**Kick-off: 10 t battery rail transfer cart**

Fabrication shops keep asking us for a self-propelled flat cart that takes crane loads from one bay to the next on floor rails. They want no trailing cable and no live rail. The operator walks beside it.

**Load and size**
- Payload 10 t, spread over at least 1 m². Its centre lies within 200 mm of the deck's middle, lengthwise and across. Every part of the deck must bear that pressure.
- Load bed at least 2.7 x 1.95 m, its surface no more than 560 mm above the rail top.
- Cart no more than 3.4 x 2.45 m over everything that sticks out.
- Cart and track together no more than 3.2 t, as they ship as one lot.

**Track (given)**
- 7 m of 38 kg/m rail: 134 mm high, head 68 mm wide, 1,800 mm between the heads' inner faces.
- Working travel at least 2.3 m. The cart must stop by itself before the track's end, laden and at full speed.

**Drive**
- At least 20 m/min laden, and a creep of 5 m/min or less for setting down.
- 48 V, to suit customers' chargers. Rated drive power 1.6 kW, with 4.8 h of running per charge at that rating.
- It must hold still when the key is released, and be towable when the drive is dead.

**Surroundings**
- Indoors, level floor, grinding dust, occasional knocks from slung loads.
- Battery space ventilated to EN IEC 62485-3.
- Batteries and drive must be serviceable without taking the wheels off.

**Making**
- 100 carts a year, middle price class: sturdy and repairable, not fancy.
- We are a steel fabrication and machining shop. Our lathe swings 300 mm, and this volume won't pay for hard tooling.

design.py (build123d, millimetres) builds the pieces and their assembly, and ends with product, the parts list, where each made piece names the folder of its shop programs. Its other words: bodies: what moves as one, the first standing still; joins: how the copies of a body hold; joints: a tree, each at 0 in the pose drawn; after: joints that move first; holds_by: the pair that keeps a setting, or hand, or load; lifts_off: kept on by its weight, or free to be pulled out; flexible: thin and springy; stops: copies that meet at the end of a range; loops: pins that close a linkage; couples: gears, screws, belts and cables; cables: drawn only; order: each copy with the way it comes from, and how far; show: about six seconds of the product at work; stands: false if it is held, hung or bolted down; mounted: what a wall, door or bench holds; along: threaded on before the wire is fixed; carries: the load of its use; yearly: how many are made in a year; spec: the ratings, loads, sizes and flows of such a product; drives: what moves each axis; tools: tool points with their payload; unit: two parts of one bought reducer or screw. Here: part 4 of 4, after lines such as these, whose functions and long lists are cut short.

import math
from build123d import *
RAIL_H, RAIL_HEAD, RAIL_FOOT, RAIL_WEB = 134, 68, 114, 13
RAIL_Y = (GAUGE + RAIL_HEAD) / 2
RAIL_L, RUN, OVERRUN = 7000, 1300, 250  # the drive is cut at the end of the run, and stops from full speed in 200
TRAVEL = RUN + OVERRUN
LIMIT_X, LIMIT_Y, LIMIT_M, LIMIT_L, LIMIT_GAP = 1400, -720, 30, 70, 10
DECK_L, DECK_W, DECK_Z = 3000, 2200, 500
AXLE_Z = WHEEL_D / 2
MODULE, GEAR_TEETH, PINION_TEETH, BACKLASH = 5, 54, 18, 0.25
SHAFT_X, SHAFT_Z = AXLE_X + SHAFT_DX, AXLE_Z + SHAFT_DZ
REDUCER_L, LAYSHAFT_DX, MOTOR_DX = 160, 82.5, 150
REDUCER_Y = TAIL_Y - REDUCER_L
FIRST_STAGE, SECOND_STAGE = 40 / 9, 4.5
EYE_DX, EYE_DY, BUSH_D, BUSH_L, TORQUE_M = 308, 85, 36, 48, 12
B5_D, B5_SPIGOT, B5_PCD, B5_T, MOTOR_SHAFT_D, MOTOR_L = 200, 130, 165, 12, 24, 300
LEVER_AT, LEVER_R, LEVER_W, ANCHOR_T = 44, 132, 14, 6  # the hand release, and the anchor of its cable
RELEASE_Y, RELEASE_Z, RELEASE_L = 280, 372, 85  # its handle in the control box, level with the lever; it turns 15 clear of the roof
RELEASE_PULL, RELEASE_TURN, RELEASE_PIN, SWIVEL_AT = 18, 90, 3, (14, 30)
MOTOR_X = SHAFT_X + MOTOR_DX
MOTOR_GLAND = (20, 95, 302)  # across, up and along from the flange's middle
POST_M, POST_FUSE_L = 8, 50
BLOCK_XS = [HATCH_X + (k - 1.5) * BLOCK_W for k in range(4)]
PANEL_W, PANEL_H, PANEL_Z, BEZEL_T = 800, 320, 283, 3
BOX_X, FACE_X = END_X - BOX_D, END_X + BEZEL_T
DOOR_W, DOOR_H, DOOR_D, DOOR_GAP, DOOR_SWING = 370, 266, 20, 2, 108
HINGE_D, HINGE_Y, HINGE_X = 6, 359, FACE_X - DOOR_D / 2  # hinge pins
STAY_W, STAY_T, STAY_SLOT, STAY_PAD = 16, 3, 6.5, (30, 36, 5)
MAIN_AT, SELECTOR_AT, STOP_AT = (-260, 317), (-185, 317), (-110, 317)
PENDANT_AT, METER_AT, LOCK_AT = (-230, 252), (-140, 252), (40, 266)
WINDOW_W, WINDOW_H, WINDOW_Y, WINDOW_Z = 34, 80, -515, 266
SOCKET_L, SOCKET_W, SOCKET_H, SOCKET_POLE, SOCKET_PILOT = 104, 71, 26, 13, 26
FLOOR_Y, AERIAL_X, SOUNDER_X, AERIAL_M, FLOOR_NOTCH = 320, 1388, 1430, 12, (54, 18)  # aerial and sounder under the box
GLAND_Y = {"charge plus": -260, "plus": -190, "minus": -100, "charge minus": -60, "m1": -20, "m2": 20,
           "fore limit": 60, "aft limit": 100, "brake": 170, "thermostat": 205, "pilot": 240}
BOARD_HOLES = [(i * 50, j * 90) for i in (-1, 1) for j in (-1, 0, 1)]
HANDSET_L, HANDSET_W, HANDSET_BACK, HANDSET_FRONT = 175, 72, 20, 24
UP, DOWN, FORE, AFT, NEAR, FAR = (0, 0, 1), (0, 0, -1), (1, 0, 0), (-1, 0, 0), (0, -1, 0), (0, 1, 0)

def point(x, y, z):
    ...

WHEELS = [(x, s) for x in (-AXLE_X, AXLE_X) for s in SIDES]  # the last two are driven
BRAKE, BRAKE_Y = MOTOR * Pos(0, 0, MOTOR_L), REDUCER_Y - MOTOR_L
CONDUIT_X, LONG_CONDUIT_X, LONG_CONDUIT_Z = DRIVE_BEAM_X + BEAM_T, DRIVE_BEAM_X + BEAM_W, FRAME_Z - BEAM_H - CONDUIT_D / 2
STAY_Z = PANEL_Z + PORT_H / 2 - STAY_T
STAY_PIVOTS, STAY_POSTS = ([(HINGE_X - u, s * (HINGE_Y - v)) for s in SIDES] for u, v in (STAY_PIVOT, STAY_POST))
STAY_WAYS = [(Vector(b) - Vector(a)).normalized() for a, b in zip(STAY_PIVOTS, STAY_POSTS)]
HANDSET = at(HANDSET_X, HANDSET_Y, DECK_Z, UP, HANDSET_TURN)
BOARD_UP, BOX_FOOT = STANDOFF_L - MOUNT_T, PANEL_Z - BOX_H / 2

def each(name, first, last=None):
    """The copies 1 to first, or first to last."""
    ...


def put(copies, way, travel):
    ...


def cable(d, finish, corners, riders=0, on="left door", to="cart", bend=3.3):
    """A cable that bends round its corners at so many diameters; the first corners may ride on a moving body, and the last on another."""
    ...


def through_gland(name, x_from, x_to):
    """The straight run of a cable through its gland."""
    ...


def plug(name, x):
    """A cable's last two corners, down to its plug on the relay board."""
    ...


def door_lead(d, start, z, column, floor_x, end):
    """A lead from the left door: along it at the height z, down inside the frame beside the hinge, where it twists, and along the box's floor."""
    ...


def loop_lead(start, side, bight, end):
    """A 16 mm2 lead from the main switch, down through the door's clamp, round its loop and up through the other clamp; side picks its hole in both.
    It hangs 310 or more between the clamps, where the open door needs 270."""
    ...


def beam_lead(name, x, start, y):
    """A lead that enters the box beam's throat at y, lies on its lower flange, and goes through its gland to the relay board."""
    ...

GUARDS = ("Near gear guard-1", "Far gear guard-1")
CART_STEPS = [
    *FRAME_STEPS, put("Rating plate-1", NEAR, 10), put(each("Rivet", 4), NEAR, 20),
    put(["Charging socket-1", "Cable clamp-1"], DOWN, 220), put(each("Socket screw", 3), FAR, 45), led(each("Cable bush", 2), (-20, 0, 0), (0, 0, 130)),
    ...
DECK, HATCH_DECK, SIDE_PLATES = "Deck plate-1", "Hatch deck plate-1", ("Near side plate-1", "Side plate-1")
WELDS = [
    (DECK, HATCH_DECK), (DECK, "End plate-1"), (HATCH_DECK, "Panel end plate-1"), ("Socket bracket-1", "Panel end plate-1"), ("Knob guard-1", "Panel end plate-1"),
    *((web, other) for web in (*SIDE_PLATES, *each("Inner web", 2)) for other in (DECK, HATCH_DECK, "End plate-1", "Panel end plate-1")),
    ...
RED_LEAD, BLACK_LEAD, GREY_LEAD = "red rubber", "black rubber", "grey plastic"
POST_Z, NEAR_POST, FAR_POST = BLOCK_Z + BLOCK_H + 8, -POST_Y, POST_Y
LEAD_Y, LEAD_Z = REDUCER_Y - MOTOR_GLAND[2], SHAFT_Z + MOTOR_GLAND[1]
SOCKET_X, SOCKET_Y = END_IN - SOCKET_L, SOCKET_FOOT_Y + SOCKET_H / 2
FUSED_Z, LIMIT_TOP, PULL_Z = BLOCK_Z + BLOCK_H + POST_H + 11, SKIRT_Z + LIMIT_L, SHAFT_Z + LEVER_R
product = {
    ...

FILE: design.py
    # Every screw in a tapped hole or clinch nut is set with threadlocker; not listed as a join
    "joins": [
        *([a, b, "weld"] for a, b in WELDS),
        *([f"Rail stop-{k + 1}", f"Rail-{k % 2 + 1}", "clamp"] for k in range(4)),
        *([f"Bearing outer ring-{k + 1}", f"Wheel-{k // 2 + 1}", "press"] for k in range(8)),
        *([f"Shaft seal-{k}", f"Hub cover-{k}", "press"] for k in range(1, 9)),
        *([f"Dowel-{k}", f"Wheel-{k + 2}", "press"] for k in (1, 2)), ["Torque bush-1", "Reducer case-1", "press"],
        *([c, "Control box-1", "press"] for c in (*each("Clinch nut", 4), *each("Plate standoff", 4))),
        *([f"Guard nut-{k + 1}", GUARDS[k // 2], "press"] for k in range(4)),
        *([c, wall, "press"] for c, wall in zip(each("Cable bush", 6), ("Drive beam-1", "Drive beam-1", *each("Conduit", 2), "Long conduit-1", "Long conduit-1"))),
        *([f"Ball inner ring-{k + 1}", ("Near pinion shaft-1", "Far pinion shaft-1")[k // 2], "press"] for k in range(4)),
        *([f"Circlip-{k}", f"Bearing housing-{k}", "snap"] for k in (1, 2)),
        # The gaskets are self-adhesive; the door frame is bedded in polyurethane sealant all round.
        *([f"Door gasket-{k}", f"Door rim-{k}", "glue"] for k in (1, 2)), *(["Sealant bed-1", c, "glue"] for c in ("Door frame-1", "Control box-1")),
        *([c, "Mounting plate-1", "press"] for c in each("Board standoff", len(BOARD_HOLES))),
        *(["Hatch-1", beam, "rests"] for beam in (*each("Hatch beam", 2), "Cross beam-4", "Drive beam-1")),
        *([f"Hatch rib-{k % 2 + 1}", f"Rib seat-{k + 1}", "rests"] for k in range(4)),
        *([c, "Battery tray-1", "glue"] for c in ("Battery mat-1", *each("Battery pad", 4))), ["Handset back-1", HATCH_DECK, "rests"],
    ],
    "joints": [
        {"name": "travel", "type": "slide", "on": "track", "moves": "cart", "at": point(0, 0, 0), "axis": FORE, "range": [-TRAVEL, TRAVEL], "lifts_off": True},
        *({"name": f"wheel {k + 1}", "type": "hinge", "on": "cart", "moves": f"wheel {k + 1}", "at": point(x, s * RAIL_Y, AXLE_Z), "axis": FAR} for k, (x, s) in enumerate(WHEELS)),
        {"name": "cross shaft", "type": "hinge", "on": "cart", "moves": "cross shaft", "at": point(SHAFT_X, 0, SHAFT_Z), "axis": FAR},
        {"name": "layshaft", "type": "hinge", "on": "cart", "moves": "layshaft", "at": point(SHAFT_X + LAYSHAFT_DX, REDUCER_Y + EYE_DY, SHAFT_Z), "axis": FAR},
        {"name": "rotor", "type": "hinge", "on": "cart", "moves": "rotor", "at": point(MOTOR_X, REDUCER_Y - MOTOR_L / 2, SHAFT_Z), "axis": FAR},
        {"name": "right door", "type": "hinge", "on": "cart", "moves": "right door", "at": point(HINGE_X, HINGE_Y, PANEL_Z), "axis": UP,
         "range": [0, DOOR_SWING], "after": {"lock": 90}},
        {"name": "left door", "type": "hinge", "on": "cart", "moves": "left door", "at": point(HINGE_X, -HINGE_Y, PANEL_Z), "axis": DOWN,
         "range": [0, DOOR_SWING], "after": {"lock": 90, "right door": 90}},
        *({"name": f"{hand} stay", "type": "hinge", "on": f"{hand} door", "moves": f"{hand} stay", "at": point(*pivot, STAY_Z), "axis": UP}
          for hand, pivot in zip(("left", "right"), STAY_PIVOTS)),
        {"name": "lock", "type": "hinge", "on": "right door", "moves": "lock barrel", "at": point(FACE_X, *LOCK_AT), "axis": FORE, "range": [0, 90],
         "holds_by": ["Lock-1", "Lock barrel-1"]},
        {"name": "main switch", "type": "slide", "on": "left door", "moves": "main knob", "at": point(FACE_X, *MAIN_AT), "axis": AFT, "range": [0, 8]},
        {"name": "selector", "type": "hinge", "on": "left door", "moves": "selector knob", "at": point(FACE_X, *SELECTOR_AT), "axis": FORE, "range": [0, 90]},
        {"name": "emergency stop", "type": "slide", "on": "left door", "moves": "stop button", "at": point(FACE_X, *STOP_AT), "axis": AFT, "range": [0, 4]},
        # For towing: the handle behind the right door pulls the brake off through its cable, and a quarter turn locks it out.
        {"name": "brake release", "type": "slide", "on": "cart", "moves": "release swivel", "at": point(BOX_X + RELEASE_L, RELEASE_Y, RELEASE_Z), "axis": FORE,
         "range": [0, RELEASE_PULL], "holds_by": ["Release guide-1", "Release handle-1"]},
        {"name": "release lock", "type": "hinge", "on": "release swivel", "moves": "release handle", "at": point(BOX_X + RELEASE_L, RELEASE_Y, RELEASE_Z), "axis": FORE,
         "range": [0, RELEASE_TURN], "after": {"brake release": RELEASE_PULL}, "holds_by": ["Release guide-1", "Release handle-1"]},
        {"name": "brake lever", "type": "hinge", "on": "cart", "moves": "brake lever", "at": point(MOTOR_X, BRAKE_Y - LEVER_AT, SHAFT_Z), "axis": AFT,
         "range": [0, math.ceil(math.degrees(RELEASE_PULL / LEVER_R))]},
    ],
    "loops": [{"between": [f"{hand} stay", "cart"], "type": "slot", "at": point(*post, STAY_Z - STAY_T / 2), "axis": UP, "along": list(way)}
              for hand, post, way in zip(("left", "right"), STAY_POSTS, STAY_WAYS)],
    "stops": [
        {"joint": "travel", "at": -TRAVEL, "between": ["End plate-1", "Buffer-1"]}, {"joint": "travel", "at": TRAVEL, "between": ["Panel end plate-1", "Buffer-3"]},
        {"joint": "left door", "at": 0, "between": ["Door gasket-1", "Door frame-1"]}, {"joint": "right door", "at": 0, "between": ["Door rim-2", "Door lip-1"]},
        {"joint": "left door", "at": DOOR_SWING, "between": ["Door stay-1", "Stay pin-1"]}, {"joint": "right door", "at": DOOR_SWING, "between": ["Door stay-2", "Stay pin-2"]},
    ],
    "couples": [
        *({"follows": f"wheel {w}", "drive": "travel", "between": [f"Wheel-{w}", f"Rail-{2 - w % 2}"], "friction": True} for w in (1, 2, 3)),
        {"follows": "cross shaft", "drive": "wheel 3", "ratio": -GEAR_TEETH / PINION_TEETH, "between": ["Pinion-1", "Ring gear-1"]},
        {"follows": "wheel 4", "drive": "cross shaft", "ratio": -PINION_TEETH / GEAR_TEETH, "between": ["Ring gear-2", "Pinion-2"]},
        {"follows": "layshaft", "drive": "cross shaft", "ratio": -SECOND_STAGE, "between": ["Reducer layshaft-1", "Reducer output-1"], "unit": True},
        {"follows": "rotor", "drive": "layshaft", "ratio": -FIRST_STAGE, "between": ["Reducer input-1", "Reducer layshaft-1"], "unit": True},
        {"follows": "brake lever", "drive": "brake release", "ratio": math.degrees(1 / LEVER_R), "cable": True},
    ],
    # 10.2 N m x 60 x 0.9 on wheels of 150 radius pull 3670 N; the controller's 100 A limit gives 9000 N; 1500 rpm are 393 mm/s.
    "drives": [{"joint": "travel", "by": ["Motor stator-1", "Motor rotor-1"], "rated": 3670, "peak": 9000, "speed": 393, "brake": True}],
    "tools": [{"on": DECK, "at": point(0, 0, DECK_Z), "payload_kg": 10000}],
    "carries": [{"on": [DECK, HATCH_DECK], "newtons": 98100}, {"on": ["Hatch-1"], "newtons": 54100}],
    # 48 V, 40 A rated, 100 A peak, 16 mm2: battery - post fuse - fuse - main switch - contactor - controller - motor. The resistor across the contactor keeps the
    # controller's capacitors charged. The charging socket hangs behind both fuses, so that the cart is charged switched off.
    # 48 V, 5 A: main switch - control fuse - converter, battery meter and the controller's logic. Neither pole is bonded to the frame.
    # 24 V, 5 A: converter - relay board, which feeds the receiver, the contactor's coil (0.33 A), the brake (1.25 A), the limit switches and the sounder (0.04 A).
    # Stop loop, in series: stop button, charge relay (the charger's plug bridges the pilot contacts), brake release switch, motor thermostat, and the stop contact
    # of the radio or the pendant, as the selector picks. Any of them drops contactor and brake at once, and they stay off until the start key is pressed;
    # that works only with no direction key held and the contactor open.
    # A direction key works its relay through the limit switch of that end. The controller gets direction and speed: creep, 3 m/min, or with a fast key
    # up to 23.6 m/min, each set from 0 on a trimmer. The controller ramps the cart down in 1 s, and contactor and brake drop 1.5 s after the key.
    # A 5 kW suppressor diode on the relay board takes the 1.6 A and up to 0.8 J of their two coils at each stop.
    # Leads end in crimped lugs under boots or in plugs; drawn as bare ends
    "cables": [
        *(cable(9, BLACK_LEAD, [(a + 10, y, POST_Z), ((a + b) / 2, y, POST_Z + 20), (b - 10, y, POST_Z)])
          for a, b, y in zip(BLOCK_XS, BLOCK_XS[1:], (FAR_POST, NEAR_POST, FAR_POST))),
        cable(9, RED_LEAD, [(BLOCK_XS[3] + POST_FUSE_L, NEAR_POST, FUSED_Z), (755, NEAR_POST, FUSED_Z), *through_gland("plus", 800, 1350), (1350, -190, 319)]),
        cable(9, BLACK_LEAD, [(BLOCK_XS[0] + 8, NEAR_POST + 6, POST_Z), *through_gland("minus", 260, 1335), (1379, -100, 345), (1379, -100, 299)]),
        loop_lead([(1434, -278, 317)], 1, [], [(1347, -260, 370), (1347, -260, 319)]),
        loop_lead([(1428, -246, 321), (1428, -246, 360)], -1, [(1375, -358)], [(1396, -303, 370), (1396, -303, 245), (1396, -287, 211)]),
        cable(9, RED_LEAD, [(1390, -252, 208), (1382, -60, 208), (1382, -60, 291)]),
        *(cable(9, lead, [(1382, GLAND_Y[name], 299), *through_gland(name, 1382, x), (x, 90, LEAD_Z), (x, LEAD_Y, LEAD_Z)])
          for name, lead, x in (("m1", RED_LEAD, MOTOR_X - MOTOR_GLAND[0]), ("m2", BLACK_LEAD, MOTOR_X + MOTOR_GLAND[0]))),
        cable(9, RED_LEAD, [(1356, -260, 319), *through_gland("charge plus", 1356, 1190), (1190, -400, 290), (1260, SOCKET_Y, WINDOW_Z + SOCKET_POLE), (SOCKET_X, SOCKET_Y, WINDOW_Z + SOCKET_POLE)]),
        cable(9, BLACK_LEAD, [(1388, -100, 299), *through_gland("charge minus", 1388, 1170), (1170, GLAND_Y["charge minus"], 300), (1170, -400, WINDOW_Z - SOCKET_POLE),
                              (1260, SOCKET_Y, WINDOW_Z - SOCKET_POLE), (SOCKET_X, SOCKET_Y, WINDOW_Z - SOCKET_POLE)]),
        door_lead(5, [(1458, -110, 324.5), (1458, -110, 372)], 372, (1460, -329), 1433, plug("stop", 1433)),
        door_lead(6, [(1458, -185, 324.5), (1458, -185, 352)], 352, (1452, -321), 1426, plug("selector", 1426)),
        door_lead(5, [(1462, -147, 277), (1462, -147, 362)], 362, (1452, -329), 1419, [(1419, 105, 208), (1356, 105, 208)]),
        door_lead(6, [(1474, -241, 252), (1474, -290, 252)], 252, (1460, -321), 1440, plug("pendant", 1440)),
        *(cable(3, RED_LEAD, [(1339, y, 263), (1339, y, 245), (1388, y, 245), (1388, y, 212)]) for y in (-284, -256)),
        cable(4, RED_LEAD, [(1354, -166, 258), (1406, -166, 258), (1406, 8, 195), (1386, 8, 195)]),
        cable(4, RED_LEAD, [(1394, -281, 211), (1394, -268, 240), (1394, -190, 258), (1354, -190, 258)]),
        cable(4, RED_LEAD, [(1354, -166, 258), (1396, -166, 258), (1396, -166, 162), (1396, 87, 162), (1396, 87, 208), (1356, 87, 208)]),
        cable(4, BLACK_LEAD, [(1356, 114, 208), (1400, 114, 208), (1400, -100, 260), (1386, -100, 291)]),
        cable(5, GREY_LEAD, [(1356, 123, 208), (1385, 123, 208), *plug("supply", 1385)]),
        cable(6, GREY_LEAD, [(1386, 15, 195), (1410, 15, 195), *plug("controller", 1410)]),
        cable(5, GREY_LEAD, [(1345, -242, 190), (1345, -190, 190), (1404, -190, 190), (1404, 30, 172), *plug("contactor", 1404)]),
        cable(4, GREY_LEAD, [(SOUNDER_X, FLOOR_Y, BOX_FOOT + 45), (SOUNDER_X, FLOOR_Y, 242), *plug("sounder", 1410)]),
        cable(3, BLACK_LEAD, [(1384, FLOOR_Y, 313), (1400, FLOOR_Y, 313), (1400, FLOOR_Y, 220), (AERIAL_X, FLOOR_Y, 190), (AERIAL_X, FLOOR_Y, BOX_FOOT + 14)]),
        cable(6, GREY_LEAD, [(1372, 298, 266), (1400, 298, 266), *plug("receiver", 1400)]),
        cable(6, GREY_LEAD, [(MOTOR_X + 69, BRAKE_Y - 30, SHAFT_Z - 30), (1215, BRAKE_Y - 30, SHAFT_Z - 30), *through_gland("brake", 1215, 1346), *plug("brake", 1346)]),
        cable(5, GREY_LEAD, [(MOTOR_X + 45, 225, LEAD_Z), (1200, 225, LEAD_Z), *through_gland("thermostat", 1200, 1370), *plug("thermostat", 1370)]),
        beam_lead("pilot", 1236, [(SOCKET_X, SOCKET_Y, WINDOW_Z + SOCKET_PILOT), (1195, SOCKET_Y, WINDOW_Z + SOCKET_PILOT)], -420),
        beam_lead("fore limit", 1248, [(LIMIT_X, LIMIT_Y, LIMIT_TOP), (LIMIT_X, LIMIT_Y, 290), (1195, LIMIT_Y, 290)], -600),
        beam_lead("aft limit", 1242, [(-LIMIT_X, LIMIT_Y, LIMIT_TOP), *((x, LIMIT_Y, LONG_CONDUIT_Z) for x in (-LIMIT_X, 960))], -540),
        cable(5, "black plastic", [(MOTOR_X, BRAKE_Y - LEVER_AT, PULL_Z), (MOTOR_X, BRAKE_Y, PULL_Z), (MOTOR_X, RELEASE_Y, PULL_Z),
                                   *((BOX_X + x, RELEASE_Y, RELEASE_Z) for x in (-25, SWIVEL_AT[0]))], 1, "brake lever", "release swivel", 12),  # the brake's release cable
        cable(4, "black fabric", [tuple((HANDSET * Pos(u, v, w - RAIL_H)).position) for u, v, w in (
            (HANDSET_L / 2, 0, 8), (112, 10, 3), (128, 62, 3), (92, 86, 3), (72, 58, 3), (102, 32, 8), (HANDSET_L / 2, 8, 12))]),  # the handset's wrist cord
    ],
    "order": [
        {"put": each("Rail", 2)}, put([*each("Rail stop", 2), *each("Buffer", 2)], AFT, 350), put([*each("Rail stop", 3, 4), *each("Buffer", 3, 4)], FORE, 350),
        put(each("Striker", 2), FAR, 80), put(each("Striker bolt", 4), NEAR, 60), put(each("Striker nut", 4), FAR, 40),
        {"group": "cart", "steps": CART_STEPS}, put("@cart", UP, 250),
    ],
    "show": [{"move": {"travel": 800}, "seconds": 2.2}, {"move": {"travel": -800}, "seconds": 4.2}, {"move": {"travel": 0}, "seconds": 2.2}],
    # The cart stands free on the rails, which are fixed to the floor; their clips are left out
    "stands": False,
    "mounted": each("Rail", 2),
    "spec": {"grams": 2800000, "size": [RAIL_L, DECK_W, None], "volts": 48, "watts": 1600, "run_hours": 4.8},
}
